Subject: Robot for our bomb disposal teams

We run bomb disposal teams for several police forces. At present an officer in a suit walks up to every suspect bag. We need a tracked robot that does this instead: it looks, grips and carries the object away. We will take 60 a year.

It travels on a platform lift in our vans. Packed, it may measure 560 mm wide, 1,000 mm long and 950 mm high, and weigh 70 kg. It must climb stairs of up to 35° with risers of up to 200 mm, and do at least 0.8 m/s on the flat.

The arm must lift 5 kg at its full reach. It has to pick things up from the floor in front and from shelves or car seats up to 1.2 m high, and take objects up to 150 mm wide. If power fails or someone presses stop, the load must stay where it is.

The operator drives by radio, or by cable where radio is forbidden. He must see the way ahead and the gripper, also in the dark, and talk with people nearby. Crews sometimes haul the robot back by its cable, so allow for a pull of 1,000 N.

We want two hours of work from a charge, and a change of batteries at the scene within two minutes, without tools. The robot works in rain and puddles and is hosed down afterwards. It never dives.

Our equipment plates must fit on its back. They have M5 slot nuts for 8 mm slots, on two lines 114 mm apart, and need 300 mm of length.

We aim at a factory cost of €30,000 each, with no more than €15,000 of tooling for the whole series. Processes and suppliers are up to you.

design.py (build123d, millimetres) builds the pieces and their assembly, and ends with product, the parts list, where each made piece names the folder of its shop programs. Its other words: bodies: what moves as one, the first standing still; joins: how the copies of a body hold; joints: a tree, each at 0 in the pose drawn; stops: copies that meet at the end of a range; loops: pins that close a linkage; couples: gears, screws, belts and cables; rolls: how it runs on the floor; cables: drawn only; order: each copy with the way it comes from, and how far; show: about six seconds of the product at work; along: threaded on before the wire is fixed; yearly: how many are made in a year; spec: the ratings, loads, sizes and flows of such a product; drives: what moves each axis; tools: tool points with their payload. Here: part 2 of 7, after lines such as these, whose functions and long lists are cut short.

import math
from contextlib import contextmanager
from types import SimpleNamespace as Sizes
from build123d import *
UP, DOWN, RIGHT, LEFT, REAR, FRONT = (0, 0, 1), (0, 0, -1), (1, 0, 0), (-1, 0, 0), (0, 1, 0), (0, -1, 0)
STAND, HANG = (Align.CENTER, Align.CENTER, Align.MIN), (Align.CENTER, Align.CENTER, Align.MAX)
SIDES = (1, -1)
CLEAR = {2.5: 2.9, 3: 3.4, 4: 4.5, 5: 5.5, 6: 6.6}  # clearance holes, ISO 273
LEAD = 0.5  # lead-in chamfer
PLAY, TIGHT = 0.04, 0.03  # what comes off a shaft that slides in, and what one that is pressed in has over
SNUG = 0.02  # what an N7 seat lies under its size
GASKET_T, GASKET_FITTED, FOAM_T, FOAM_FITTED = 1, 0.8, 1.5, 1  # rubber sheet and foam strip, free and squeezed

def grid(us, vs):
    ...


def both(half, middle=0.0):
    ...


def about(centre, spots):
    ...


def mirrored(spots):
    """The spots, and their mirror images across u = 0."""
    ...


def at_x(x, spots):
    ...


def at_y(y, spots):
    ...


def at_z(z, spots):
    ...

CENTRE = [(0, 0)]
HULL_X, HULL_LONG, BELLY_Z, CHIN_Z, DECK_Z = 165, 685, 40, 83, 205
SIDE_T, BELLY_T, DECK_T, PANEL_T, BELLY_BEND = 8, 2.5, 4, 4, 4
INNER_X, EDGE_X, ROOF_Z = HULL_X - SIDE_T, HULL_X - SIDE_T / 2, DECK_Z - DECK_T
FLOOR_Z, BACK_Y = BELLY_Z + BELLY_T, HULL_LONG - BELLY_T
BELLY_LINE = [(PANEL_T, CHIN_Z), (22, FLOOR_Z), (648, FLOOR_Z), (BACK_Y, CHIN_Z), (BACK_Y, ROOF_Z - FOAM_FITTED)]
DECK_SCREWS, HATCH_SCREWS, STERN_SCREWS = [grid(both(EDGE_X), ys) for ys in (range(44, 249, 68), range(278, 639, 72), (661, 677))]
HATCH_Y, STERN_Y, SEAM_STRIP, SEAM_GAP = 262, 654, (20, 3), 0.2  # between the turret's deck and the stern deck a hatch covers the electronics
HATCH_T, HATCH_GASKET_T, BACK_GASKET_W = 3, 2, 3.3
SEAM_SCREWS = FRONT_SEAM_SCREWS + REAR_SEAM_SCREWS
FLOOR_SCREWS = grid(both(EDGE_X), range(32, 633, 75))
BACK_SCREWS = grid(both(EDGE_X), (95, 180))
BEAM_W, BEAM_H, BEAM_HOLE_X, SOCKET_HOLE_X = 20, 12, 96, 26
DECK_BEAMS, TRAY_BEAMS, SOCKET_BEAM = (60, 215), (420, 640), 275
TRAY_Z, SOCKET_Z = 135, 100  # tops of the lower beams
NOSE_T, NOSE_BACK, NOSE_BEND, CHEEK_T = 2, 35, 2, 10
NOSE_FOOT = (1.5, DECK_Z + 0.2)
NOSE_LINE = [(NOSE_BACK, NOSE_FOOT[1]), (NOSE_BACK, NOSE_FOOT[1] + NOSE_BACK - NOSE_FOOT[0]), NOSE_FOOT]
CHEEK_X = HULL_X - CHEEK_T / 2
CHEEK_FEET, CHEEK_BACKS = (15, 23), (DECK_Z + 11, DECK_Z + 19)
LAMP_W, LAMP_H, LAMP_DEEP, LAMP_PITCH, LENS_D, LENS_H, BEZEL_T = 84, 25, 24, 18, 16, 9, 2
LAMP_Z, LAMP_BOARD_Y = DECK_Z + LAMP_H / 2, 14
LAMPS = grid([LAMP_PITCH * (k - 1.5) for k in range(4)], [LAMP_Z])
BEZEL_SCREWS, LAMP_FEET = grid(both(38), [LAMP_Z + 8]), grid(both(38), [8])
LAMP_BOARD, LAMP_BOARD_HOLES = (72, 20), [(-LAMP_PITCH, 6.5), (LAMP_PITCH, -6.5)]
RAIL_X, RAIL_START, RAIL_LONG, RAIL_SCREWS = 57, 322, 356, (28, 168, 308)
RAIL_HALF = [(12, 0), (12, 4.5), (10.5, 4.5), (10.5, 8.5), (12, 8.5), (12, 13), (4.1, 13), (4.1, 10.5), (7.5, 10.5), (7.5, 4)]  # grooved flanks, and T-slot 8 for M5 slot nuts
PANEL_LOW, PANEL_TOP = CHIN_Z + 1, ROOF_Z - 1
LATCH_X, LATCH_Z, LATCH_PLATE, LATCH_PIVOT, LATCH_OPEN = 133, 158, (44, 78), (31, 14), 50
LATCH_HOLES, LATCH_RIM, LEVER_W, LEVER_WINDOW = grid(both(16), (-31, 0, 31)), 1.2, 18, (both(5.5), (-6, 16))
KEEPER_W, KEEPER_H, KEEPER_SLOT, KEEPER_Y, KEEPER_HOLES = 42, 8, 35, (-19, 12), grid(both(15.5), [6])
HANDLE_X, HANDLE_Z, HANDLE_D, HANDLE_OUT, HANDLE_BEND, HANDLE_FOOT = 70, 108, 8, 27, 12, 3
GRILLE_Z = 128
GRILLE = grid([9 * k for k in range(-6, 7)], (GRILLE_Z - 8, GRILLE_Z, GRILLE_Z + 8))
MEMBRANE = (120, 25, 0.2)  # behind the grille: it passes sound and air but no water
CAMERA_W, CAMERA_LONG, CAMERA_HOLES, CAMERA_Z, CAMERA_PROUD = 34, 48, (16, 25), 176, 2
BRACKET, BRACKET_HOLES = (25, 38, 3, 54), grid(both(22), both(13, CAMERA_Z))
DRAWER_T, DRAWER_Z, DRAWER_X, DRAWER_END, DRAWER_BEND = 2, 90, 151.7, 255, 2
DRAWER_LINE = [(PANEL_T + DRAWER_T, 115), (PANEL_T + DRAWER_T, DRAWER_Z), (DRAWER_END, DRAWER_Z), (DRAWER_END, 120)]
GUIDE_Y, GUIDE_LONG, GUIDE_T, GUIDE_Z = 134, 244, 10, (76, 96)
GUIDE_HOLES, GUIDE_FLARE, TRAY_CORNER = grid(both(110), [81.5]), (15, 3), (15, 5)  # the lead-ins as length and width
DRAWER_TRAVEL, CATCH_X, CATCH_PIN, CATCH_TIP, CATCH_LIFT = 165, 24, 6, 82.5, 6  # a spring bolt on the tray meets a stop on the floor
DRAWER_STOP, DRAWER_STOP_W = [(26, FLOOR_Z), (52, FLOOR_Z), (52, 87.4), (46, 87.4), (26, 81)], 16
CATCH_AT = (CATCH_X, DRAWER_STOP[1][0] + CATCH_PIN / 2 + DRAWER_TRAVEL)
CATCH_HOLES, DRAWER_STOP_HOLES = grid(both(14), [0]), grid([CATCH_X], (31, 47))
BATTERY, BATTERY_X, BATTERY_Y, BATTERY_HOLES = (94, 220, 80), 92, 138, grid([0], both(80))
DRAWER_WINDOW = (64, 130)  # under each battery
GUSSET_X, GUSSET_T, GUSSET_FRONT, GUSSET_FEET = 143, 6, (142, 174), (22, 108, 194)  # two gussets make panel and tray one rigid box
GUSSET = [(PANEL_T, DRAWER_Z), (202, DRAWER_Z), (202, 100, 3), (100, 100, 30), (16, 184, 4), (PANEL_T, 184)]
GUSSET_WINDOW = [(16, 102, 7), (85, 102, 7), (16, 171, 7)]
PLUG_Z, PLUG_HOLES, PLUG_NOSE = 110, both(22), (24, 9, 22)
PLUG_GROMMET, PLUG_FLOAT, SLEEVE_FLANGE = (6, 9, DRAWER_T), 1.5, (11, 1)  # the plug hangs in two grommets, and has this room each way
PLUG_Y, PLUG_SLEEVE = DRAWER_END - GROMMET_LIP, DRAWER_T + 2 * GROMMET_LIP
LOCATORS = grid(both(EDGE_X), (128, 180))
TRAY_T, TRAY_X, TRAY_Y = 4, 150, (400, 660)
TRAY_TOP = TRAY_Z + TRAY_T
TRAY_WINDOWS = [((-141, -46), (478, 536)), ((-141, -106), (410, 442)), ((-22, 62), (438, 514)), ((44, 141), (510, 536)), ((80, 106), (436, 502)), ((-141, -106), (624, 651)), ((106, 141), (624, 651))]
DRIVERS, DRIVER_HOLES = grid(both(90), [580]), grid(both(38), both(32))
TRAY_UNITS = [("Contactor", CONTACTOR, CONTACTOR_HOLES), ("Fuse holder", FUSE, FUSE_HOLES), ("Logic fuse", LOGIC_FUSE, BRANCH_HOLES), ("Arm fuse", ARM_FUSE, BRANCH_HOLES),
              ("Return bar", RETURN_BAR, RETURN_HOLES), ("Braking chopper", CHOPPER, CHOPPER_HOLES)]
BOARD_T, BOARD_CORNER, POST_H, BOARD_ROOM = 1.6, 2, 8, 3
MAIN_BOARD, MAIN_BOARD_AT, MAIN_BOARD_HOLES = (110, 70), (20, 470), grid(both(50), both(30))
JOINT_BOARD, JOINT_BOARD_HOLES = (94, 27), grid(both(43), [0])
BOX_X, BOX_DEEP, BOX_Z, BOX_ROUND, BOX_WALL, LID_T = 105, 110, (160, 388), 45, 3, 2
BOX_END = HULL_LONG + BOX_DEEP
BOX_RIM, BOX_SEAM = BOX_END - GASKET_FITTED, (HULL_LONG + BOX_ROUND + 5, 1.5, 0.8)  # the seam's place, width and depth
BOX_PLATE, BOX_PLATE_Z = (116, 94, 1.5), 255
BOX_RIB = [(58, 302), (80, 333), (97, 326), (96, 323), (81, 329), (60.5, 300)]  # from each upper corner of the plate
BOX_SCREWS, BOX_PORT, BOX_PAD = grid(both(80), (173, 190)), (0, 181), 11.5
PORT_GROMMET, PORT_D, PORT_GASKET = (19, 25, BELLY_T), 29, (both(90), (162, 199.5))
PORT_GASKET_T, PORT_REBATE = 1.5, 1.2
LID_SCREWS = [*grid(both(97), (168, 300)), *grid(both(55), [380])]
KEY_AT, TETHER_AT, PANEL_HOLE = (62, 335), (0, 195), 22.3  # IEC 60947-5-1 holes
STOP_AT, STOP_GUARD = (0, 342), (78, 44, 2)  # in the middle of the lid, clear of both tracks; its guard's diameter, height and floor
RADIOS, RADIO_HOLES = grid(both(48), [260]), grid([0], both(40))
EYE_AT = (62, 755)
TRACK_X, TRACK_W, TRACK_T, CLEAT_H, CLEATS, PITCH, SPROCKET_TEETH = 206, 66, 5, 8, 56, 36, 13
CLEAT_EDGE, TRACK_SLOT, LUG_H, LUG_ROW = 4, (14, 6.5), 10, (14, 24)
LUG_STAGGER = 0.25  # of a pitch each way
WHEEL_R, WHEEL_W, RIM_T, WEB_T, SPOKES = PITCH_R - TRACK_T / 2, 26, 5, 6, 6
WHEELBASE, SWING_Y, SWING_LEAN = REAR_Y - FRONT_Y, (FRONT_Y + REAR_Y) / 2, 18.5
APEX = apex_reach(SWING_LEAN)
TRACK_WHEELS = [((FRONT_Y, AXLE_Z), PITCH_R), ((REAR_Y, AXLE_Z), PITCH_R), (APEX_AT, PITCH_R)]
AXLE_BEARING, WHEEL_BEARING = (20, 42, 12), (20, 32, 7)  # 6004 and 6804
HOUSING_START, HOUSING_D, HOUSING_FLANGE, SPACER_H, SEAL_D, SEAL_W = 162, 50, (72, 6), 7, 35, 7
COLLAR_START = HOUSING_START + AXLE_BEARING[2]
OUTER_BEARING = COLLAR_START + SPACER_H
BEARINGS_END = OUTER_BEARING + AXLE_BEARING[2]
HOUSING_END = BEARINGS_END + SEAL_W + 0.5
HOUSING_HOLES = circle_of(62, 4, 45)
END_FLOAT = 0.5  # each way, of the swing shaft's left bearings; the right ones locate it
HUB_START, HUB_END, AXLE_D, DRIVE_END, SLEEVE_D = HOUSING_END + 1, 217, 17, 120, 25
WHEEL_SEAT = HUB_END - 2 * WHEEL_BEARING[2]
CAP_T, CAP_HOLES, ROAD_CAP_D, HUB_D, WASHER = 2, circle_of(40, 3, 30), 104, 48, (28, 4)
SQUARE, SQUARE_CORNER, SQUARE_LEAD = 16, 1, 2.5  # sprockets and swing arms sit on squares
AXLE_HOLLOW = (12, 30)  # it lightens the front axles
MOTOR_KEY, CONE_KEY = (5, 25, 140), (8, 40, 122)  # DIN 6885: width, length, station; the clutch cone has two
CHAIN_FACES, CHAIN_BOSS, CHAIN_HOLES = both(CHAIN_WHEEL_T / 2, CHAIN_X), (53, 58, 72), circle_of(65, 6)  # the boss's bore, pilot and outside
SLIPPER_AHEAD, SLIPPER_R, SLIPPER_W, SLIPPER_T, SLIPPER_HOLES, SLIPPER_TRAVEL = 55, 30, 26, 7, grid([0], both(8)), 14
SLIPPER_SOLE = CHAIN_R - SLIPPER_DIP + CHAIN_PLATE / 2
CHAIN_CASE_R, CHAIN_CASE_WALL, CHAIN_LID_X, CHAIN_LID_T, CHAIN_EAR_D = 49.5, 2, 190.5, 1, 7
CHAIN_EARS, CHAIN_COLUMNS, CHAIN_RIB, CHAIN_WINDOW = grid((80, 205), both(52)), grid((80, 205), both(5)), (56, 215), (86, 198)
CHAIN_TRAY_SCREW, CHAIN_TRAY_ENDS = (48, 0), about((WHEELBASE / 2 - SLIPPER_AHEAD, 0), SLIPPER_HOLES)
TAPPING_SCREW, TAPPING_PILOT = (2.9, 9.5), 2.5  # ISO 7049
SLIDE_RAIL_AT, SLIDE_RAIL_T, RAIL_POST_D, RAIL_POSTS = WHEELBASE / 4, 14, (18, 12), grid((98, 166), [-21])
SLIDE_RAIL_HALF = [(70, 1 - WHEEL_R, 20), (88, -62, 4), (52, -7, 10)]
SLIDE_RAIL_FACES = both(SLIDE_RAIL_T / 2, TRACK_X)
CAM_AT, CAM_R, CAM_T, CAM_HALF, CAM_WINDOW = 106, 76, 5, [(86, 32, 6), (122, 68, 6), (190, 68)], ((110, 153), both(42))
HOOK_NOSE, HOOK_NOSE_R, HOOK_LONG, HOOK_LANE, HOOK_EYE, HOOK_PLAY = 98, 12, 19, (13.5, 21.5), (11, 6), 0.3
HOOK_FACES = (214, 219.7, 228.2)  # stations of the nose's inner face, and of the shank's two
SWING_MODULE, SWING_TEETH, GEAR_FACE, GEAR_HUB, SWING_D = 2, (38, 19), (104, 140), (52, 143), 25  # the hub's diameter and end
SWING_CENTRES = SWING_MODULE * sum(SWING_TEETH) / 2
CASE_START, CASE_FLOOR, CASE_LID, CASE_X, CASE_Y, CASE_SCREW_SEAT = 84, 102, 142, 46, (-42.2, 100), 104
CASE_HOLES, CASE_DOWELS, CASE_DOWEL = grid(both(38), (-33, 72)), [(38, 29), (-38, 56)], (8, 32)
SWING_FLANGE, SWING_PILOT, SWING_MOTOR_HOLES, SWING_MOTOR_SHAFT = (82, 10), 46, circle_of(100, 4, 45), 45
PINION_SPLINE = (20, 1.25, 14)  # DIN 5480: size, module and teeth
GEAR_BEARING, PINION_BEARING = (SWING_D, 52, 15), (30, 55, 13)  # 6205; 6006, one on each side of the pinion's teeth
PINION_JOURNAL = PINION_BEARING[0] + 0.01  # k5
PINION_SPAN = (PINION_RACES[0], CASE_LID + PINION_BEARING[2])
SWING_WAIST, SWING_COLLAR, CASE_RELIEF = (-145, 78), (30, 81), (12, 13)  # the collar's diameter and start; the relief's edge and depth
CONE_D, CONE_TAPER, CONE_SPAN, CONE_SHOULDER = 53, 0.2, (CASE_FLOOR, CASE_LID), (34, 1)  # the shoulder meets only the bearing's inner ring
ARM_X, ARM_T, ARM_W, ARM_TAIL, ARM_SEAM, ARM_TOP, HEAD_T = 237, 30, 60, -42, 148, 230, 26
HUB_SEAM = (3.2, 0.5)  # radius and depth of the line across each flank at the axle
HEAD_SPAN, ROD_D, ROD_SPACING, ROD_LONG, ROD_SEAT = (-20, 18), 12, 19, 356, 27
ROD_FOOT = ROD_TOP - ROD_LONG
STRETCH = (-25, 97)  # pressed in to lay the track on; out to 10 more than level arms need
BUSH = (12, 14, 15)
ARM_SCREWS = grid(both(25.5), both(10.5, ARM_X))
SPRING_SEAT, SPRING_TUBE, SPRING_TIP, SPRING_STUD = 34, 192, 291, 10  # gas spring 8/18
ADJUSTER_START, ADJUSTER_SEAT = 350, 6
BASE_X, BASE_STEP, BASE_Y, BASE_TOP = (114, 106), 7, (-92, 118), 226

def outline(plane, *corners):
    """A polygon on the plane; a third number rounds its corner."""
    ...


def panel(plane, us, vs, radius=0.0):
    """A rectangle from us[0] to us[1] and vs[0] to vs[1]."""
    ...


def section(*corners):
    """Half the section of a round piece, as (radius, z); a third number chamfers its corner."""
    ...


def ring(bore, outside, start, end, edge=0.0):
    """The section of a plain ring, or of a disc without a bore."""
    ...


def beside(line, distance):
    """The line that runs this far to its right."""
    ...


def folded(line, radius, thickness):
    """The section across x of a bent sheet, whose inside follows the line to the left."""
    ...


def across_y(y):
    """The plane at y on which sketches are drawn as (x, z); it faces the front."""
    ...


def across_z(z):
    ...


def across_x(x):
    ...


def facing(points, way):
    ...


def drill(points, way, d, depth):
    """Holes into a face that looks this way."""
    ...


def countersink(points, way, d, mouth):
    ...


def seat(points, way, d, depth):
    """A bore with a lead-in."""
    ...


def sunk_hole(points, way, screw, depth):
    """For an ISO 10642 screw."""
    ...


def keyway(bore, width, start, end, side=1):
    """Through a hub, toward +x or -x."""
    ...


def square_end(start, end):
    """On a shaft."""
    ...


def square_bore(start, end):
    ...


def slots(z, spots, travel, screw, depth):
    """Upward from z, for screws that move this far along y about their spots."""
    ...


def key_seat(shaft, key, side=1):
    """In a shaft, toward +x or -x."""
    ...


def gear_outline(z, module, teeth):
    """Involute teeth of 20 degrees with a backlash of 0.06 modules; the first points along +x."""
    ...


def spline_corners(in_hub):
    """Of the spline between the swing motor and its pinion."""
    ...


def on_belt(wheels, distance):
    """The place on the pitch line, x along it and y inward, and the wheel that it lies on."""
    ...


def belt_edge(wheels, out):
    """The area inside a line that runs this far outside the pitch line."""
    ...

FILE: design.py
def make_hatch_gasket():
    top, lap = DECK_Z - HATCH_T, SEAM_STRIP[0] / 2
    with BuildPart() as gasket:
        extrude(panel(across_z(top), both(HULL_X), (HATCH_Y, STERN_Y)), -HATCH_GASKET_T)
        extrude(panel(across_z(top), both(INNER_X - 0.2), (HATCH_Y + lap, STERN_Y - lap), 1), -HATCH_GASKET_T, mode=Mode.SUBTRACT)
        drill(at_z(top, HATCH_SCREWS), UP, CLEAR[4], HATCH_GASKET_T)
        drill(at_z(top, SEAM_SCREWS), UP, CLEAR[3], HATCH_GASKET_T)
    return gasket.part


def make_deck_gasket():
    with BuildPart() as gasket:
        extrude(panel(across_z(ROOF_Z), both(SIDE_T / 2), (PANEL_T + FOAM_T, HATCH_Y)), -GASKET_T)
        drill(at_z(ROOF_Z, [(0, y) for x, y in DECK_SCREWS if x > 0]), UP, CLEAR[4], GASKET_T)
    return gasket.part


def make_stern_gasket():
    with BuildPart() as gasket:
        extrude(panel(across_z(ROOF_Z), both(SIDE_T / 2), (STERN_Y, HULL_LONG - BACK_GASKET_W)), -GASKET_T)
        drill(at_z(ROOF_Z, [(0, y) for x, y in STERN_SCREWS if x > 0]), UP, CLEAR[4], GASKET_T)
    return gasket.part


def make_back_gasket():
    """Foam strip under the stern deck: it closes on the back wall's edge, which takes no screws."""
    with BuildPart() as gasket:
        extrude(panel(across_z(ROOF_Z), both(HULL_X), (HULL_LONG - BACK_GASKET_W, HULL_LONG)), -FOAM_T)
    return gasket.part


def make_belly_gasket():
    """Rubber strip between a side plate's edge and the belly."""
    chin = Vector(BELLY_LINE[0]) + (Vector(BELLY_LINE[1]) - Vector(BELLY_LINE[0])).normalized() * FOAM_FITTED
    with BuildPart() as gasket:
        extrude(folded(beside([tuple(chin)[:2], *BELLY_LINE[1:]], -GASKET_T), BELLY_BEND - GASKET_T, GASKET_T), SIDE_T / 2, both=True)
        drill(at_z(FLOOR_Z, [(0, y) for x, y in FLOOR_SCREWS if x > 0]), DOWN, CLEAR[4], GASKET_T)
        drill(at_y(BACK_Y, [(0, z) for x, z in BACK_SCREWS if x > 0]), REAR, CLEAR[4], GASKET_T)
    return gasket.part


def make_nose():
    slope = Plane((0, *NOSE_FOOT), x_dir=RIGHT, z_dir=(0, -1, 1))
    up_to = lambda y: (-1, (y - NOSE_FOOT[0]) * math.sqrt(2) + NOSE_T + 0.3)
    with BuildPart() as nose:
        extrude(folded(NOSE_LINE, NOSE_BEND, NOSE_T), HULL_X, both=True)
        extrude(panel(slope, both(LAMP_W / 2 + 0.3), up_to(BEZEL_T + LAMP_DEEP - 2)), NOSE_T, mode=Mode.SUBTRACT)
        for x in both(LATCH_X):
            extrude(panel(slope, both(KEEPER_W / 2 + 0.3, x), up_to(KEEPER_Y[1])), NOSE_T, mode=Mode.SUBTRACT)
        drill(at_y(NOSE_BACK + NOSE_T, grid(both(CHEEK_X), CHEEK_BACKS)), REAR, CLEAR[3], NOSE_T)
    return nose.part


def make_nose_cheek():
    with BuildPart() as cheek:
        extrude(outline(Plane.YZ, (NOSE_BACK, DECK_Z), (*NOSE_LINE[1], NOSE_BEND), (NOSE_FOOT[0] + 1, NOSE_FOOT[1] + 1), (NOSE_FOOT[0] + 1, DECK_Z)), CHEEK_T / 2, both=True)
        drill(at_z(DECK_Z, grid([0], CHEEK_FEET)), DOWN, 3, 7)
        drill(at_y(NOSE_BACK, grid([0], CHEEK_BACKS)), REAR, 3, 7)
    return cheek.part


def make_lamp_housing():
    back = BEZEL_T + LAMP_DEEP - 2
    with BuildPart() as housing:
        extrude(panel(across_y(back), both(LAMP_W / 2), both(LAMP_H / 2, LAMP_Z)), back - BEZEL_T)
        extrude(panel(across_y(back), both(LAMP_BOARD[0] / 2 + 2), both(LAMP_BOARD[1] / 2 + 0.5, LAMP_Z), 3.5), back - LAMP_BOARD_Y, mode=Mode.SUBTRACT)
        drill(at_y(BEZEL_T, LAMPS), FRONT, LENS_D, LENS_H)
        drill(at_y(BEZEL_T, LAMPS), FRONT, LENS_D - 3, LAMP_BOARD_Y)
        drill(at_y(BEZEL_T, BEZEL_SCREWS), FRONT, 2.5, 6)
        drill(at_y(LAMP_BOARD_Y, about((0, LAMP_Z), LAMP_BOARD_HOLES)), REAR, 2.5, 6.5)
        drill(at_z(DECK_Z, LAMP_FEET), DOWN, 3, 6.5)
    return housing.part


def make_lamp_bezel():
    with BuildPart() as bezel:
        extrude(panel(across_y(BEZEL_T), both(LAMP_W / 2), both(LAMP_H / 2, LAMP_Z), 1), BEZEL_T)
        drill(at_y(0, LAMPS), FRONT, LENS_D - 1.5, BEZEL_T)
        drill(at_y(0, BEZEL_SCREWS), FRONT, CLEAR[2.5], BEZEL_T)
    return bezel.part


def make_board(size, holes, screw):
    with BuildPart() as board:
        extrude(panel(Plane.XY, both(size[0] / 2), both(size[1] / 2), BOARD_CORNER), BOARD_T)
        drill(at_z(BOARD_T, holes), UP, screw + 0.2, BOARD_T)
    return board.part


def make_lamp_board():
    return make_board(LAMP_BOARD, LAMP_BOARD_HOLES, 2.5)


def make_main_board():
    return make_board(MAIN_BOARD, MAIN_BOARD_HOLES, 3)


def make_joint_board():
    return make_board(JOINT_BOARD, JOINT_BOARD_HOLES, 3)


def make_payload_rail():
    with BuildPart() as rail:
        extrude(outline(across_y(RAIL_LONG), *RAIL_HALF, *[(-x, z) for x, z in RAIL_HALF[::-1]]), RAIL_LONG)
        drill(at_z(0, grid([0], RAIL_SCREWS)), DOWN, CLEAR[4], RAIL_HALF[-1][1])
    return rail.part


def make_electronics_tray():
    with BuildPart() as tray:
        extrude(panel(across_z(TRAY_Z), both(TRAY_X), TRAY_Y, 8), TRAY_T)
        for window in TRAY_WINDOWS:  # two of them pass the track motors' leads
            extrude(panel(across_z(TRAY_Z), *window, 6), TRAY_T, mode=Mode.SUBTRACT)
        drill(at_z(TRAY_TOP, grid(both(BEAM_HOLE_X), TRAY_BEAMS)), UP, CLEAR[6], TRAY_T)
        drill(at_z(TRAY_TOP, [spot for driver in DRIVERS for spot in about(driver, DRIVER_HOLES)] + about(MAIN_BOARD_AT, MAIN_BOARD_HOLES)), UP, 3, TRAY_T)
        drill(at_z(TRAY_TOP, [hole for _, spot, holes in TRAY_UNITS for hole in about(spot, holes)]), UP, 4, TRAY_T)
    return tray.part


def box_front(y, inset):
    x, low, top = BOX_X - inset, BOX_Z[0] + inset, BOX_Z[1] - inset
    half = [(x, low, 10 - inset), (x, top - 48, 25), (x - 24, top, 14 - inset)]
    return outline(across_y(y), *half, *[(-u, v, r) for u, v, r in half[::-1]])


def box_body(inset):
    front, back, top = HULL_LONG + inset, BOX_RIM + inset, BOX_Z[1] - inset
    with BuildPart() as body:
        extrude(box_front(back, inset), back - front)
        extrude(outline(Plane.YZ, (front, 0), (back, 0), (back, top), (front, top, BOX_ROUND - inset)), BOX_X, both=True, mode=Mode.INTERSECT)
    return body.part


def make_rear_box():
    with BuildPart() as box:
        add(box_body(0))
        add(box_body(BOX_WALL), mode=Mode.SUBTRACT)
        for side in SIDES:  # pads, which spread the screws' load into floor and walls
            extrude(panel(across_y(HULL_LONG + BOX_PAD), (side * 62, side * (BOX_X - 1)), (BOX_Z[0] + 1, 212), 9), BOX_PAD - 1)
            extrude(outline(across_y(HULL_LONG), *[(side * x, z) for x, z in BOX_RIB]), BOX_PLATE[2])
        with Locations(*facing(at_y(BOX_RIM, LID_SCREWS), REAR)):
            Cylinder(6, 14, align=HANG)
        with Locations((*EYE_AT, BOX_Z[1] - 1)):
            Cylinder(9, 13, align=HANG)
        drill(at_y(BOX_RIM, LID_SCREWS), REAR, 5, 9)  # for M4 heat-set inserts
        extrude(panel(across_y(HULL_LONG), *[(low - 0.3, high + 0.3) for low, high in PORT_GASKET], 4), -PORT_REBATE, mode=Mode.SUBTRACT)
        extrude(panel(across_z(BOX_Z[1]), both(BOX_X), both(BOX_SEAM[1] / 2, BOX_SEAM[0])), -BOX_SEAM[2], mode=Mode.SUBTRACT)
        drill(at_z(BOX_Z[1], [EYE_AT]), UP, 7, 14)
        drill(at_y(HULL_LONG, BOX_SCREWS), FRONT, CLEAR[4], BOX_PAD)
        drill(at_y(HULL_LONG, [BOX_PORT]), FRONT, PORT_D, BOX_WALL)
        extrude(panel(across_y(HULL_LONG + BOX_WALL), both(BOX_PLATE[0] / 2 - 10), both(BOX_PLATE[1] / 2 - 10, BOX_PLATE_Z), 6), BOX_WALL, mode=Mode.SUBTRACT)
    return box.part


def make_box_plate():
    with BuildPart() as plate:
        extrude(panel(across_y(HULL_LONG), both(BOX_PLATE[0] / 2), both(BOX_PLATE[1] / 2, BOX_PLATE_Z), 3), BOX_PLATE[2])
    return plate.part


def make_port_gasket():
    with BuildPart() as gasket:
        extrude(panel(across_y(HULL_LONG), *PORT_GASKET, 4), -PORT_GASKET_T)
        drill(at_y(HULL_LONG, BOX_SCREWS), FRONT, CLEAR[4], PORT_GASKET_T)
        drill(at_y(HULL_LONG, [BOX_PORT]), FRONT, PORT_D, PORT_GASKET_T)
    return gasket.part


def make_box_lid():
    with BuildPart() as lid:
        extrude(box_front(BOX_END + LID_T, 0), LID_T)
        drill(at_y(BOX_END, LID_SCREWS + [spot for radio in RADIOS for spot in about(radio, RADIO_HOLES)]), FRONT, CLEAR[4], LID_T)
        drill(at_y(BOX_END, [STOP_AT, KEY_AT, TETHER_AT]), FRONT, PANEL_HOLE, LID_T)
    return lid.part


def make_lid_gasket():
    with BuildPart() as gasket:
        extrude(box_front(BOX_END, 0), GASKET_T)
        extrude(box_front(BOX_END, 6), GASKET_T, mode=Mode.SUBTRACT)
        with Locations(*facing(at_y(BOX_END, LID_SCREWS), REAR)):
            Cylinder(6, GASKET_T, align=HANG)
        drill(at_y(BOX_END, LID_SCREWS), REAR, CLEAR[4], GASKET_T)
    return gasket.part


# ---------------------------------------------------------------- battery drawer


def round_camera(gap):
    return panel(across_y(PANEL_T), both(CAMERA_W / 2 + gap), both(CAMERA_W / 2 + gap, CAMERA_Z), 2 + gap)


def make_camera_gasket():
    with BuildPart() as gasket:
        extrude(round_camera(FOAM_T), PANEL_T)
        extrude(round_camera(0), PANEL_T, mode=Mode.SUBTRACT)
    return gasket.part


def make_grille_membrane():
    with BuildPart() as membrane:
        extrude(panel(across_y(PANEL_T), both(MEMBRANE[0] / 2), both(MEMBRANE[1] / 2, GRILLE_Z), 3), -MEMBRANE[2])
    return membrane.part


def make_drawer_front():
    with BuildPart() as front:
        extrude(panel(across_y(PANEL_T), both(HULL_X), (PANEL_LOW, PANEL_TOP), 2), PANEL_T)
        extrude(round_camera(FOAM_FITTED), PANEL_T, mode=Mode.SUBTRACT)
        drill(at_y(0, GRILLE), FRONT, 3.2, PANEL_T)
        drill(at_y(0, grid(both(HANDLE_X), [HANDLE_Z])), FRONT, CLEAR[5], PANEL_T)
        drill(at_y(0, [spot for x in both(LATCH_X) for spot in about((x, LATCH_Z), LATCH_HOLES)]), FRONT, 4, PANEL_T)
        drill(at_y(0, BRACKET_HOLES), FRONT, CLEAR[3], PANEL_T)
        sunk_hole(at_y(0, grid(both(GUSSET_X), GUSSET_FRONT)), FRONT, 3, PANEL_T)
        drill(at_y(0, LOCATORS), FRONT, CLEAR[3], PANEL_T)
    return front.part


def make_locating_pin():
    with BuildPart() as pin:
        revolve(section((1.5, 0), (2.5, 0), (2.5, 8, LEAD), (1.5, 8)))
    return pin.part


def make_drawer_tray():
    with BuildPart() as tray:
        extrude(folded(DRAWER_LINE, DRAWER_BEND, DRAWER_T), DRAWER_X, both=True)
        for side in SIDES:  # only the floor's edges run in the guides
            for y0, y1, x in ((0, 12, 90), (DRAWER_END - 6, DRAWER_END + 6, 40)):
                extrude(panel(across_z(CHIN_Z), (side * x, side * HULL_X), (y0, y1)), 50, mode=Mode.SUBTRACT)
            corner = [(DRAWER_X, DRAWER_END - 6 - TRAY_CORNER[0]), (DRAWER_X, DRAWER_END - 6), (DRAWER_X - TRAY_CORNER[1], DRAWER_END - 6)]
            extrude(outline(across_z(DRAWER_Z), *[(side * x, y) for x, y in corner]), -DRAWER_T, mode=Mode.SUBTRACT)
        drill(at_z(DRAWER_Z, about(CATCH_AT, CATCH_HOLES)), UP, CLEAR[4], DRAWER_T)
        drill(at_z(DRAWER_Z, [CATCH_AT]), UP, CATCH_PIN + 1, DRAWER_T)
        drill(at_y(PANEL_T, grid(both(HANDLE_X), [HANDLE_Z])), FRONT, CLEAR[5], DRAWER_T)
        drill(at_y(DRAWER_END, grid(PLUG_HOLES, [PLUG_Z])), FRONT, PLUG_GROMMET[1], DRAWER_T)
        extrude(panel(across_y(DRAWER_END + DRAWER_T), both(PLUG_NOSE[0] / 2 + PLUG_FLOAT), both(PLUG_NOSE[1] / 2 + PLUG_FLOAT, PLUG_Z), 2), DRAWER_T, mode=Mode.SUBTRACT)
        for x in both(BATTERY_X):
            extrude(panel(across_z(DRAWER_Z), both(DRAWER_WINDOW[0] / 2, x), both(DRAWER_WINDOW[1] / 2, BATTERY_Y), 10), -DRAWER_T, mode=Mode.SUBTRACT)
        drill(at_z(DRAWER_Z, grid(both(GUSSET_X), GUSSET_FEET)), UP, CLEAR[3], DRAWER_T)
        drill(at_z(DRAWER_Z, [spot for x in both(BATTERY_X) for spot in about((x, BATTERY_Y), BATTERY_HOLES)]), UP, CLEAR[5], DRAWER_T)
    return tray.part

def make_drawer_gusset():
    with BuildPart() as gusset:
        extrude(outline(Plane.YZ, *GUSSET), GUSSET_T / 2, both=True)
        extrude(outline(Plane.YZ, *GUSSET_WINDOW), GUSSET_T / 2, both=True, mode=Mode.SUBTRACT)
        drill(at_y(PANEL_T, grid([0], GUSSET_FRONT)), FRONT, 3, 7)
        drill(at_z(DRAWER_Z, grid([0], GUSSET_FEET)), DOWN, 3, 7)
    return gusset.part


def make_plug_sleeve():
    """The screw draws it against the plug, and leaves the grommet free."""
    bore, body, flange, top = CLEAR[4] / 2, PLUG_GROMMET[0] / 2, SLEEVE_FLANGE[0] / 2, PLUG_SLEEVE + SLEEVE_FLANGE[1]
    with BuildPart() as sleeve:
        revolve(section((bore, 0), (body, 0), (body, PLUG_SLEEVE), (flange, PLUG_SLEEVE), (flange, top), (bore, top)))
    return sleeve.part


def make_drawer_guide():
    face, middle, half, end = INNER_X - GUIDE_T, DRAWER_Z - DRAWER_T / 2, DRAWER_T / 2 + 0.2, GUIDE_LONG / 2
    edge = [(-end, half + GUIDE_FLARE[1]), (GUIDE_FLARE[0] - end, half), (end - GUIDE_FLARE[0], half), (end, half + GUIDE_FLARE[1])]
    with BuildPart() as guide:
        extrude(panel(across_x(face), both(end), GUIDE_Z), GUIDE_T)
        extrude(outline(across_x(face), *[(y, middle + z) for y, z in edge], *[(y, middle - z) for y, z in edge[::-1]]), DRAWER_X + 0.3 - face, mode=Mode.SUBTRACT)
        drill(at_x(face, GUIDE_HOLES), LEFT, CLEAR[4], GUIDE_T)
        drill(at_x(face, GUIDE_HOLES), LEFT, 8, 4.5)
    return guide.part


def make_drawer_stop():
    """Its ramp lifts the catch as the drawer goes in."""
    with BuildPart() as stop:
        extrude(outline(across_x(CATCH_X), *DRAWER_STOP), DRAWER_STOP_W / 2, both=True)
        drill(at_z(FLOOR_Z, DRAWER_STOP_HOLES), DOWN, 4, 11)
    return stop.part


def make_handle():
    with BuildPart() as handle:
        with BuildLine():
            FilletPolyline((-HANDLE_X, 0, 0), (-HANDLE_X, -HANDLE_OUT, 0), (HANDLE_X, -HANDLE_OUT, 0), (HANDLE_X, 0, 0), radius=HANDLE_BEND)
        with BuildSketch(Plane((-HANDLE_X, 0, 0), z_dir=FRONT)):
            Circle(HANDLE_D / 2)
        sweep()
        drill(at_y(0, grid(both(HANDLE_X), [0])), REAR, 5, 11)
    return handle.part


def make_handle_foot():
    with BuildPart() as foot:
        revolve(ring(CLEAR[5], 14, 0, HANDLE_FOOT))
    return foot.part


def make_latch_keeper():
    with BuildPart() as keeper:
        extrude(outline(Plane.YZ, (KEEPER_Y[0], ROOF_Z), (-0.2, ROOF_Z), (-0.2, DECK_Z), (KEEPER_Y[1], DECK_Z), (KEEPER_Y[1], DECK_Z + KEEPER_H), (KEEPER_Y[0], DECK_Z + KEEPER_H)), KEEPER_W / 2, both=True)
        fillet(keeper.edges().filter_by(Axis.Z).group_by(Axis.Y)[0], 3)
        extrude(panel(across_z(ROOF_Z), both(KEEPER_SLOT / 2), (-LATCH_PIVOT[1] - 1.6, -1.7), 2.5), 2 * KEEPER_H, mode=Mode.SUBTRACT)
        sunk_hole(at_z(DECK_Z + KEEPER_H, KEEPER_HOLES), UP, 4, KEEPER_H)
    return keeper.part


def make_camera_bracket():
    shelf, upright, wall, width = BRACKET
    top = CAMERA_Z - CAMERA_W / 2
    with BuildPart() as bracket:
        extrude(outline(Plane.YZ, *about((PANEL_T, top - wall), [(0, 0), (shelf, 0), (shelf, wall), (wall, wall), (wall, upright), (0, upright)])), width / 2, both=True)
        extrude(panel(across_z(top), both(CAMERA_W / 2 + 0.5), (0, shelf)), upright, mode=Mode.SUBTRACT)
        drill(at_z(top, grid([0], [y - CAMERA_PROUD for y in CAMERA_HOLES])), UP, CLEAR[3], wall)
        drill(at_y(PANEL_T, BRACKET_HOLES), FRONT, 3, wall)
    return bracket.part


# ---------------------------------------------------------------- tracks, wheels and swing arms: z is the station


def track_cleat():
    half, edge = TRACK_T / 2, TRACK_W / 2
    with BuildPart() as cleat:
        with BuildSketch(Plane.YZ):
            with BuildLine():
                Polyline((-half - CLEAT_EDGE, -edge), (0, -edge), (0, edge), (-half - CLEAT_EDGE, edge))
                ThreePointArc((-half - CLEAT_EDGE, edge), (-half - CLEAT_H, 0), (-half - CLEAT_EDGE, -edge))
            make_face()
        extrude(amount=5, both=True)
        extrude(outline(Plane.XY, (-4.5, 0), (-2, -half - CLEAT_H), (2, -half - CLEAT_H), (4.5, 0)), edge, both=True, mode=Mode.INTERSECT)
    return cleat.part


def track_lug(start, end):
    """Guides the track on the side of a wheel."""
    root, tip = TRACK_T / 2 - 1, TRACK_T / 2 + LUG_H
    with BuildPart() as lug:
        extrude(outline(across_z(min(start, end)), (-8, root), (8, root), (1.5, tip), (-1.5, tip)), abs(end - start))
    return lug.part


def along_track(phase):
    return [on_belt(TRACK_WHEELS, PITCH * (k + phase))[0] for k in range(CLEATS)]


def make_track():
    # A track maker's belt: cords on the pitch line carry the pull, the teeth bear on a steel bar in each cleat, and the loop follows the swing arm
    cleat, lugs = track_cleat(), {side: track_lug(side * LUG_ROW[0], side * LUG_ROW[1]) for side in SIDES}
    with BuildPart() as track:
        with BuildSketch():
            add(belt_edge(TRACK_WHEELS, TRACK_T / 2))
            add(belt_edge(TRACK_WHEELS, -TRACK_T / 2), mode=Mode.SUBTRACT)
        extrude(amount=TRACK_W / 2, both=True)
        with Locations(*along_track(0)):  # slots for the sprockets' teeth
            Box(TRACK_SLOT[0], 2 * TRACK_T, TRACK_SLOT[1], mode=Mode.SUBTRACT)
        with Locations(*along_track(0.5)):
            add(cleat, clean=False)
        for side, lug in lugs.items():
            with Locations(*along_track(0.5 + side * LUG_STAGGER)):
                add(lug, clean=False)
    return track.part


def spoked_wheel(hub, hub_d=HUB_D):
    """Rim, web and windows, with the section of the hub."""
    inner, outer = both(WHEEL_W / 2, TRACK_X)
    with BuildPart() as wheel:
        revolve(ring(2 * (WHEEL_R - RIM_T), 2 * WHEEL_R, inner, outer))
        revolve(ring(HUB_D - 14, 2 * WHEEL_R - RIM_T, HUB_START, HUB_START + WEB_T))
        revolve(hub)
        with BuildSketch(across_z(HUB_START)) as windows:
            Circle(WHEEL_R - RIM_T - 4)
            Circle(hub_d / 2 + 6, mode=Mode.SUBTRACT)
            with PolarLocations(WHEEL_R / 2, SPOKES):
                Rectangle(WHEEL_R, 12, mode=Mode.SUBTRACT)
            fillet(windows.vertices(), 7)
        extrude(amount=WEB_T, mode=Mode.SUBTRACT)
    return wheel.part


def make_sprocket():
    bore, pilot, outside = CHAIN_BOSS[0] / 2, CHAIN_BOSS[1] / 2 - PLAY, CHAIN_BOSS[2] / 2
    with BuildPart() as sprocket:
        add(spoked_wheel(ring(0, 36, HUB_START, HUB_END), CHAIN_BOSS[2] - 3))
        revolve(section((bore, CHAIN_FACES[0] + 0.4), (pilot, CHAIN_FACES[0] + 0.4, LEAD), (pilot, CHAIN_FACES[1]), (outside, CHAIN_FACES[1]), (outside, HUB_START), (bore, HUB_START)))
        drill(at_z(CHAIN_FACES[1], CHAIN_HOLES), DOWN, 4, 12)
        with BuildSketch(across_z(TRACK_X)) as teeth:
            Circle(WHEEL_R)
            with PolarLocations(WHEEL_R, SPROCKET_TEETH):
                Polygon((-1, -5), (6.5, -2), (6.5, 2), (-1, 5), align=None)
            fillet([corner for corner in teeth.vertices() if math.hypot(corner.X, corner.Y) < WHEEL_R + 1], 6.5)
            Circle(WHEEL_R - 2, mode=Mode.SUBTRACT)
        extrude(amount=2.5, both=True)
        square_bore(HUB_START, HUB_END)
    return sprocket.part


def make_plain_wheel():
    bore = WHEEL_BEARING[1] / 2
    with BuildPart() as wheel:
        add(spoked_wheel(section((14, HUB_START), (HUB_D / 2, HUB_START), (HUB_D / 2, HUB_END), (bore, HUB_END, LEAD), (bore, WHEEL_SEAT), (14, WHEEL_SEAT))))
        drill(at_z(HUB_END, CAP_HOLES), UP, 3, 9)
    return wheel.part


def make_wheel_cap(outside):
    with BuildPart() as cap:
        revolve(ring(28, outside, HUB_END, HUB_END + CAP_T))
        drill(at_z(HUB_END, CAP_HOLES), DOWN, CLEAR[3], CAP_T)
    return cap.part


def make_road_wheel_cap():
    return make_wheel_cap(ROAD_CAP_D)


def make_apex_wheel_cap():
    return make_wheel_cap(HUB_D)


def make_slide_rail():
    edge = [*SLIDE_RAIL_HALF, *[(-x, y, r) for x, y, r in SLIDE_RAIL_HALF[::-1]]]
    with BuildPart() as rail:
        extrude(outline(across_z(SLIDE_RAIL_FACES[0]), *[(SLIDE_RAIL_AT + x, y, r) for x, y, r in edge]), SLIDE_RAIL_T)
        extrude(panel(across_z(SLIDE_RAIL_FACES[0]), both(50, SLIDE_RAIL_AT), (-57, -38), 7), SLIDE_RAIL_T, mode=Mode.SUBTRACT)
        drill(at_z(SLIDE_RAIL_FACES[1], RAIL_POSTS), UP, RAIL_POST_D[1] + 0.2, SLIDE_RAIL_T)
    return rail.part


def make_stop_cam():
    """It also keeps the slide rail on its posts; with two pairs of holes it fits either end."""
    face = across_z(SLIDE_RAIL_FACES[1])
    with BuildPart() as cam:
        with BuildSketch(face) as shape:
            with Locations((CAM_AT, 0)):
                Circle(CAM_R)
            add(outline(Plane.XY, *CAM_HALF, *[(x, -y, *r) for x, y, *r in CAM_HALF[::-1]]), mode=Mode.INTERSECT)
        extrude(shape.sketch, CAM_T)
        extrude(panel(face, *CAM_WINDOW, 12), CAM_T, mode=Mode.SUBTRACT)
        sunk_hole(at_z(SLIDE_RAIL_FACES[1] + CAM_T, [(x, side * y) for x, y in RAIL_POSTS for side in SIDES]), UP, 6, CAM_T)
    return cam.part


def make_stop_hook():
    """Its eye is screwed to a guide rod's foot, its shank runs in the arm's slot, and its nose lies on the arm's middle line."""
    (near, far), (inner, low, high), (eye_d, eye_t), end = HOOK_LANE, HOOK_FACES, HOOK_EYE, HOOK_NOSE + HOOK_LONG
    tip, slope, top = HOOK_NOSE - HOOK_NOSE_R * (1 / math.cos(math.radians(30)) - 1), math.tan(math.radians(30)), ARM_X - ARM_T / 2 - HOOK_PLAY
    with BuildPart() as hook:
        with BuildSketch(across_y(ROD_FOOT)) as eye:
            with Locations((ROD_SPACING, ARM_X)):
                Circle(eye_d / 2)
            add(panel(Plane.XY, HOOK_LANE, (low, ARM_X)))
            fillet(eye.vertices().sort_by_distance((far, ARM_X - eye_d / 2))[0], 2.2)
        extrude(amount=eye_t)
        extrude(panel(across_z(low), HOOK_LANE, (ROD_FOOT, end)), high - low)
        nose = [(far, end), (-8, end, 3), (-8, tip + 8 * slope), (0, tip, HOOK_NOSE_R)]
        extrude(outline(across_z(inner), *nose, (far, tip + far * slope)), low - inner)
        extrude(outline(across_z(low), *nose, (near, tip + near * slope, 2.2), (near, ROD_FOOT), (far, ROD_FOOT)), top - low)
        drill(at_y(ROD_FOOT, [(ROD_SPACING, ARM_X)]), REAR, CLEAR[5], eye_t)
    return hook.part


def make_rail_post():
    """Its neck is as long as the rail is thick, so that the screw draws metal onto metal."""
    bore, body, neck = CLEAR[6] / 2, RAIL_POST_D[0] / 2, RAIL_POST_D[1] / 2
    with BuildPart() as post:
        revolve(section((bore, HULL_X), (body, HULL_X, LEAD), (body, SLIDE_RAIL_FACES[0], LEAD), (neck, SLIDE_RAIL_FACES[0]), (neck, SLIDE_RAIL_FACES[1], LEAD), (bore, SLIDE_RAIL_FACES[1])))
    return post.part


def make_chain_slipper():
    """Slides down its slot onto the chain's upper run, to take up wear."""
    back, top, (low, high) = HULL_X + CHAIN_CASE_WALL, CHAIN_CASE_R - CHAIN_CASE_WALL - 1, [y for _, y in SLIPPER_HOLES]
    with BuildPart() as slipper:
        with BuildSketch(across_z(back)):
            with Locations((0, SLIPPER_SOLE + SLIPPER_R + PLAY)):
                Circle(SLIPPER_R)
            add(panel(Plane.XY, both(SLIPPER_W / 2), (0, top), 2), mode=Mode.INTERSECT)
        extrude(amount=CHAIN_LID_X - 1 - back)
        extrude(panel(across_z(back), both(SLIPPER_W / 2), (low - 7, top), 2), SLIPPER_T)
        slots(back, [(0, SLIPPER_TRAVEL / 2)], high - low + SLIPPER_TRAVEL, 5, SLIPPER_T)
    return slipper.part


def chain_case_outline(z, inset=0.0):
    with BuildSketch(across_z(z)) as shape:
        SlotCenterToCenter(WHEELBASE, 2 * (CHAIN_CASE_R - inset))
    return shape.sketch


def make_chain_tray():
    """Half of a chain's case. It is located on the bearing housings' flanges; the side plate closes its floor, and its rib backs the lids' seam."""
    high, floor, flange = CHAIN_LID_X - HULL_X, HULL_X + CHAIN_CASE_WALL, HOUSING_FLANGE[0] + 0.6
    with BuildPart() as tray:
        extrude(chain_case_outline(HULL_X), high)
        with Locations(*at_z(CHAIN_LID_X, CHAIN_EARS)):
            Cylinder(CHAIN_EAR_D / 2, TAPPING_SCREW[1], align=HANG)
        extrude(chain_case_outline(floor, CHAIN_CASE_WALL), high, mode=Mode.SUBTRACT)
        split(bisect_by=Plane.YZ)
        for side in SIDES:
            extrude(panel(across_z(HULL_X), CHAIN_WINDOW, (side * 4, side * flange / 2), 3), high, mode=Mode.SUBTRACT)
        drill(at_z(floor, grid((0, WHEELBASE / 2), [0])), UP, flange, CHAIN_CASE_WALL)
        extrude(panel(across_z(HULL_X), CHAIN_RIB, both(CHAIN_CASE_WALL / 2)), high)
        for x, y in CHAIN_COLUMNS[1::2]:
            extrude(panel(across_z(HULL_X), both(CHAIN_EAR_D / 2, x), both(y + CHAIN_EAR_D / 2), 3), high)
        drill(at_z(CHAIN_LID_X, CHAIN_EARS + CHAIN_COLUMNS), UP, TAPPING_PILOT, high)
        drill(at_z(floor, [CHAIN_TRAY_SCREW, *CHAIN_TRAY_ENDS]), UP, CLEAR[5], CHAIN_CASE_WALL)
    return tray.part


def make_chain_lid(way):
    """The upper (1) or lower (-1) one: they slide in behind the sprockets, whose V-rings run on them."""
    own = lambda spots: [spot for spot in mirrored(spots) if spot[1] * way > 0]
    with BuildPart() as lid:
        with BuildSketch(across_z(CHAIN_LID_X)):
            add(chain_case_outline(0))
            add(panel(Plane.XY, both(WHEELBASE), (0, way * 2 * CHAIN_CASE_R)), mode=Mode.INTERSECT)
            with Locations(*[(x, y - way * CHAIN_EAR_D / 2) for x, y in own(CHAIN_EARS)]):
                SlotCenterToCenter(CHAIN_EAR_D, CHAIN_EAR_D, rotation=90)
        extrude(amount=CHAIN_LID_T)
        for spots, d in ((CENTRE, HOUSING_D + 0.2), (grid(both(WHEELBASE / 2), [0]), CHAIN_BOSS[2] + 2), (own(CHAIN_EARS + CHAIN_COLUMNS), CLEAR[3])):
            drill(at_z(CHAIN_LID_X, spots), DOWN, d, CHAIN_LID_T)
    return lid.part


def make_upper_chain_lid():
    return make_chain_lid(1)


def make_lower_chain_lid():
    with BuildPart() as lid:
        add(make_chain_lid(-1))
        drill(at_z(CHAIN_LID_X, mirrored(RAIL_POSTS)), DOWN, RAIL_POST_D[0] + 0.3, CHAIN_LID_T)
    return lid.part


def flanged_housing(race, shoulder):
    bore, body, flange, top = race / 2, HOUSING_D / 2 - PLAY / 2, HOUSING_FLANGE[0] / 2, HULL_X + HOUSING_FLANGE[1]
    with BuildPart() as housing:
        revolve(section((bore, HOUSING_START + 0.1, LEAD), (body, HOUSING_START + 0.1, LEAD), (body, HULL_X), (flange, HULL_X, LEAD), (flange, top, LEAD), (body, top),
                        (body, HOUSING_END, 1), (SEAL_D / 2, HOUSING_END, LEAD), (SEAL_D / 2, shoulder), (bore, shoulder)))
        drill(at_z(top, HOUSING_HOLES), UP, CLEAR[5], HOUSING_FLANGE[1])
    return housing.part


def make_bearing_housing():
    return flanged_housing(AXLE_BEARING[1] - SNUG, BEARINGS_END)


def make_floating_housing():
    """The outer rings slide in its H7 bore."""
    return flanged_housing(AXLE_BEARING[1] + SNUG, BEARINGS_END + END_FLOAT)


def make_axle(driven):
    stub, journal, end = AXLE_D / 2 - PLAY / 2, AXLE_BEARING[0] / 2, HUB_END - 0.5
    inner = [(0, DRIVE_END), (stub, DRIVE_END, 1), (stub, HOUSING_START - 1)] if driven else [(0, HOUSING_START - 1)]
    with BuildPart() as axle:
        revolve(section(*inner, (journal, HOUSING_START - 1, LEAD), (journal, COLLAR_START), (12.5, COLLAR_START), (12.5, OUTER_BEARING), (journal, OUTER_BEARING),
                        (journal, end, SQUARE_LEAD), (0, end)))
        drill(at_z(end, CENTRE), UP, 6, 16)
        square_end(HUB_START - 0.5, end)
        if driven:
            key_seat(AXLE_D, MOTOR_KEY)
        else:
            drill(at_z(HOUSING_START - 1, CENTRE), DOWN, *AXLE_HOLLOW)
    return axle.part


def make_drive_axle():
    return make_axle(True)


def make_front_axle():
    return make_axle(False)


def make_end_washer():
    with BuildPart() as washer:
        revolve(ring(0, WASHER[0], 0, WASHER[1], 0.3))
        sunk_hole(at_z(WASHER[1], CENTRE), UP, 6, WASHER[1])
    return washer.part


def make_spacer():
    with BuildPart() as spacer:
        revolve(ring(20.1, 23.5, 0, SPACER_H, 0.3))
    return spacer.part


def make_seal_sleeve():
    with BuildPart() as sleeve:
        revolve(section((10.05, BEARINGS_END, 0.3), (12.5, BEARINGS_END, 0.3), (12.5, HUB_START, LEAD), (11.75, HUB_START), (11.75, WHEEL_SEAT), (10.05, WHEEL_SEAT, 0.3)))
    return sleeve.part


def make_axle_sleeve():
    """The seal runs on it, and the sprocket's hub bears on it."""
    with BuildPart() as sleeve:
        revolve(ring(20.1, SLEEVE_D, BEARINGS_END, HUB_START, 0.3))
    return sleeve.part


def make_swing_shaft():
    """Each end screw clamps its arm, spacers and inner rings against a shoulder."""
    end, journal = ARM_X + HEAD_T / 2 - 0.5, AXLE_BEARING[0] / 2
    half = [(SWING_D / 2, HOUSING_START, LEAD), (journal, HOUSING_START), (journal, end, SQUARE_LEAD), (0, end)]
    with BuildPart() as shaft:
        revolve(section(*half, *[(corner[0], -corner[1], *corner[2:]) for corner in half[::-1]]))
        revolve(section((journal, SWING_WAIST[0] + 5), (SWING_D / 2, SWING_WAIST[0]), (SWING_D / 2, SWING_WAIST[1]), (journal, SWING_WAIST[1] - 5)), mode=Mode.SUBTRACT)
        revolve(ring(0, *SWING_COLLAR, CASE_FLOOR - GEAR_BEARING[2], 0.3))  # the clutch's nut draws cone and bearing against it
        for side in SIDES:
            drill(at_z(side * end, CENTRE), (0, 0, side), 6, 16)
            square_end(side * (ARM_X - HEAD_T / 2 - 0.5), side * end)
            key_seat(SWING_D, CONE_KEY, side)
    return shaft.part


def cone_edge(*stations):
    return [((CONE_D - CONE_TAPER * (z - CONE_SPAN[0])) / 2, z) for z in stations]


def make_clutch_cone():
    bore, (start, end), shoulder, step = SWING_D / 2 + PLAY / 4, CONE_SPAN, CONE_SHOULDER[0] / 2, CONE_SPAN[0] + CONE_SHOULDER[1]
    with BuildPart() as cone:
        revolve(section((bore, start, LEAD), (shoulder, start), (shoulder, step), *cone_edge(step, end), (bore, end)))
        for side in SIDES:
            keyway(SWING_D, CONE_KEY[0], start, end, side)
    return cone.part


def make_swing_gear():
    start, end = GEAR_FACE[0], GEAR_HUB[1]
    with BuildPart() as gear:
        extrude(gear_outline(start, SWING_MODULE, SWING_TEETH[0]), GEAR_FACE[1] - start)
        revolve(ring(0, GEAR_HUB[0], start, end))
        revolve(section((0, start), *cone_edge(start, end), (0, end)), mode=Mode.SUBTRACT)
    return gear.part


def make_swing_pinion():
    journal, collar, (start, end) = PINION_JOURNAL / 2, SWING_MODULE * (SWING_TEETH[1] / 2 - 1.3), PINION_SPAN
    with BuildPart() as pinion:
        extrude(gear_outline(GEAR_FACE[0] - 1, SWING_MODULE, SWING_TEETH[1]), GEAR_FACE[1] - GEAR_FACE[0] + 2)
        revolve(section((0, start), (journal, start, LEAD), (journal, CASE_FLOOR), (collar, CASE_FLOOR), (collar, CASE_LID), (journal, CASE_LID), (journal, end, LEAD), (0, end)))
        extrude(outline(across_z(start), *spline_corners(True)), end - start, mode=Mode.SUBTRACT)
        countersink(at_z(start, CENTRE), DOWN, PINION_SPLINE[0] - 2 * PINION_SPLINE[1], PINION_SPLINE[0] + LEAD)
    return pinion.part


PINION_AT = [(0, SWING_CENTRES)]


def make_gear_case():
    with BuildPart() as case:
        extrude(panel(across_z(CASE_START), both(CASE_X), CASE_Y, 7), CASE_LID - CASE_START)
        with BuildSketch(across_z(CASE_FLOOR)):
            Circle(SWING_MODULE * (SWING_TEETH[0] / 2 + 1) + 0.7)
            with Locations(*PINION_AT):
                Circle(PINION_BEARING[1] / 2 + 3.7)
        extrude(amount=CASE_LID - CASE_FLOOR, mode=Mode.SUBTRACT)
        with BuildSketch(across_z(CASE_START)) as relief:  # lightened round the bearing's boss
            add(panel(Plane.XY, both(2 * CASE_X), (2 * CASE_Y[0], CASE_RELIEF[0])))
            Circle(GEAR_BEARING[1] / 2 + 7, mode=Mode.SUBTRACT)
            fillet([corner for corner in relief.vertices().group_by(Axis.Y)[-1] if abs(corner.X) < CASE_X], 7)
        extrude(amount=CASE_RELIEF[1], mode=Mode.SUBTRACT)
        seat(at_z(CASE_FLOOR, CENTRE), UP, GEAR_BEARING[1], GEAR_BEARING[2] + 0.5)  # the shaft's floating bearing
        drill(at_z(CASE_FLOOR, CENTRE), UP, GEAR_BEARING[1] - 8, CASE_FLOOR - CASE_START)
        seat(at_z(CASE_FLOOR, PINION_AT), UP, PINION_BEARING[1] - SNUG, PINION_BEARING[2])
        seat(at_z(CASE_START, PINION_AT), DOWN, SWING_PILOT, CASE_FLOOR - CASE_START)
        drill(at_z(CASE_START, about(PINION_AT[0], SWING_MOTOR_HOLES)), DOWN, 6, 12)
        seat(at_z(CASE_LID, CASE_DOWELS), UP, CASE_DOWEL[0], CASE_DOWEL[1] - (HULL_X - CASE_LID))
        drill(at_z(CASE_LID, CASE_HOLES), UP, CLEAR[6], CASE_LID - CASE_START)
        drill(at_z(CASE_START, CASE_HOLES), DOWN, 11, CASE_SCREW_SEAT - CASE_START)
    return case.part


def make_gear_case_lid():
    thickness = INNER_X - CASE_LID
    with BuildPart() as lid:
        extrude(panel(across_z(CASE_LID), both(CASE_X), CASE_Y, 7), thickness)
        extrude(panel(across_z(CASE_LID), both(GEAR_HUB[0] / 2 + 0.6), both(GEAR_HUB[0] / 2 + 0.6), 7), thickness, mode=Mode.SUBTRACT)  # room for the clutch, and for the bearing housing's screws
        seat(at_z(CASE_LID, PINION_AT), DOWN, PINION_BEARING[1] - SNUG, PINION_BEARING[2])
        drill(at_z(CASE_LID, PINION_AT), DOWN, SWING_PILOT, thickness)
        seat(at_z(CASE_LID, CASE_DOWELS), DOWN, CASE_DOWEL[0], thickness)
        drill(at_z(CASE_LID, CASE_HOLES), DOWN, CLEAR[6], thickness)
    return lid.part


def hook_slot(start, floor):
    """Along an arm's inner face."""
    lane, face = (HOOK_LANE[0] - HOOK_PLAY, HOOK_LANE[1] + HOOK_PLAY), ARM_X - ARM_T / 2
    extrude(panel(across_z(face), lane, (start, ARM_TOP + ARM_W), 3.2), floor - face, mode=Mode.SUBTRACT)


def make_swing_arm():
    rods, eye = grid(both(ROD_SPACING), [ARM_X]), ROD_FOOT - HOOK_EYE[1] + STRETCH[0]
    with BuildPart() as arm:
        extrude(outline(across_z(ARM_X), (-ARM_W / 2, ARM_TAIL, 12), (ARM_W / 2, ARM_TAIL, 12), (ARM_W / 2, ARM_SEAM), (-ARM_W / 2, ARM_SEAM)), ARM_T / 2, both=True)
        for side in SIDES:
            drill(at_z(ARM_X + side * ARM_T / 2, CENTRE), (0, 0, side), WASHER[0] + 2, (ARM_T - HEAD_T) / 2)
        square_bore(*both(ARM_T / 2, ARM_X))
        drill(at_z(ARM_X + ARM_T / 2, grid(both(ARM_W / 2 + HUB_SEAM[0] - HUB_SEAM[1]), [0])), UP, 2 * HUB_SEAM[0], ARM_T)
        drill(at_y(ARM_TAIL, rods[:1]), FRONT, CLEAR[6], ARM_SEAM - ARM_TAIL)  # M5 studding passes here into the plain rod, and draws the wheel in for a track change
        for rod, floor in zip(rods, (ROD_FOOT + STRETCH[0], eye - 3.5)):
            drill(at_y(ARM_SEAM, [rod]), REAR, ROD_D + 1, ARM_SEAM - floor)
        hook_slot(eye - 3.5, ARM_X - 2)
        drill(at_y(ARM_SEAM, [(0, ARM_X)]), REAR, 18.5, ARM_SEAM - SPRING_SEAT)
        drill(at_y(SPRING_SEAT, [(0, ARM_X)]), REAR, 6, 13)
        drill(at_y(ARM_SEAM, ARM_SCREWS), REAR, 4, 12)
    return arm.part


def make_arm_guide():
    rods = grid(both(ROD_SPACING), [ARM_X])
    with BuildPart() as guide:
        extrude(panel(across_y(ARM_TOP), both(ARM_W / 2), both(ARM_T / 2, ARM_X)), ARM_TOP - ARM_SEAM)
        seat(at_y(ARM_TOP, rods), REAR, BUSH[1], ARM_TOP - ARM_SEAM)
        drill(at_y(ARM_TOP, [(0, ARM_X)]), REAR, 18.5, ARM_TOP - ARM_SEAM)
        drill(at_y(ARM_TOP, ARM_SCREWS), REAR, CLEAR[4], ARM_TOP - ARM_SEAM)
        hook_slot(0, HOOK_FACES[2] + HOOK_PLAY)
    return guide.part


def make_arm_head():
    low, top = HEAD_SPAN
    rods = grid(both(ROD_SPACING), [ARM_X])
    with BuildPart() as head:
        extrude(outline(across_z(ARM_X), (-ARM_W / 2, low, 3), (ARM_W / 2, low, 3), (ARM_W / 2, top, 5), (-ARM_W / 2, top, 5)), HEAD_T / 2, both=True)
        seat(at_z(ARM_X - HEAD_T / 2, CENTRE), DOWN, WHEEL_BEARING[0], HEAD_T)
        seat(at_y(low, rods), FRONT, ROD_D, ROD_SEAT)
        drill(at_y(low, rods), FRONT, CLEAR[5], top - low)
        seat(at_y(low, [(0, ARM_X)]), FRONT, 16, ADJUSTER_SEAT)
    return head.part


def make_guide_rod():
    with BuildPart() as rod:
        revolve(ring(0, ROD_D - PLAY, -ROD_LONG, 0))
        drill(at_z(0, CENTRE), UP, 5, 13)
        drill(at_z(-ROD_LONG, CENTRE), DOWN, 5, 13)
    return rod.part


def make_push_rod():
    top = ADJUSTER_START + 16
    with BuildPart() as rod:
        revolve(section((0, SPRING_TIP), (5, SPRING_TIP, LEAD), (5, top, 1), (0, top)))
        drill(at_z(SPRING_TIP, CENTRE), DOWN, 6, 13)
        for side in SIDES:  # for an 8 mm spanner
            extrude(panel(across_z(SPRING_TIP + 18), (side * 4, side * 6), both(6)), 8, mode=Mode.SUBTRACT)
    return rod.part


def make_tension_adjuster():
    with BuildPart() as sleeve:
        revolve(section((5, ADJUSTER_START), (8 + TIGHT / 2, ADJUSTER_START, LEAD), (8 + TIGHT / 2, APEX + HEAD_SPAN[0] + ADJUSTER_SEAT, LEAD), (5, APEX + HEAD_SPAN[0] + ADJUSTER_SEAT)))
    return sleeve.part


def make_apex_axle():
    journal, end = WHEEL_BEARING[0] / 2, ARM_X + HEAD_T / 2 - 0.5
    with BuildPart() as axle:
        revolve(section((0, WHEEL_SEAT - 4), (11.75, WHEEL_SEAT - 4, LEAD), (11.75, WHEEL_SEAT), (journal, WHEEL_SEAT), (journal, HUB_END + 1), (journal - PLAY / 2, HUB_END + 2),
                        (journal - PLAY / 2, end, LEAD), (0, end)))
        drill(at_z(end, CENTRE), UP, 6, 16)
    return axle.part


# ---------------------------------------------------------------- turret: z is the height above the floor


def base_outline(inset=0.0):
    return panel(across_z(DECK_Z), both(BASE_X[0] - inset), (BASE_Y[0] + inset, BASE_Y[1] - inset), 4 - inset)
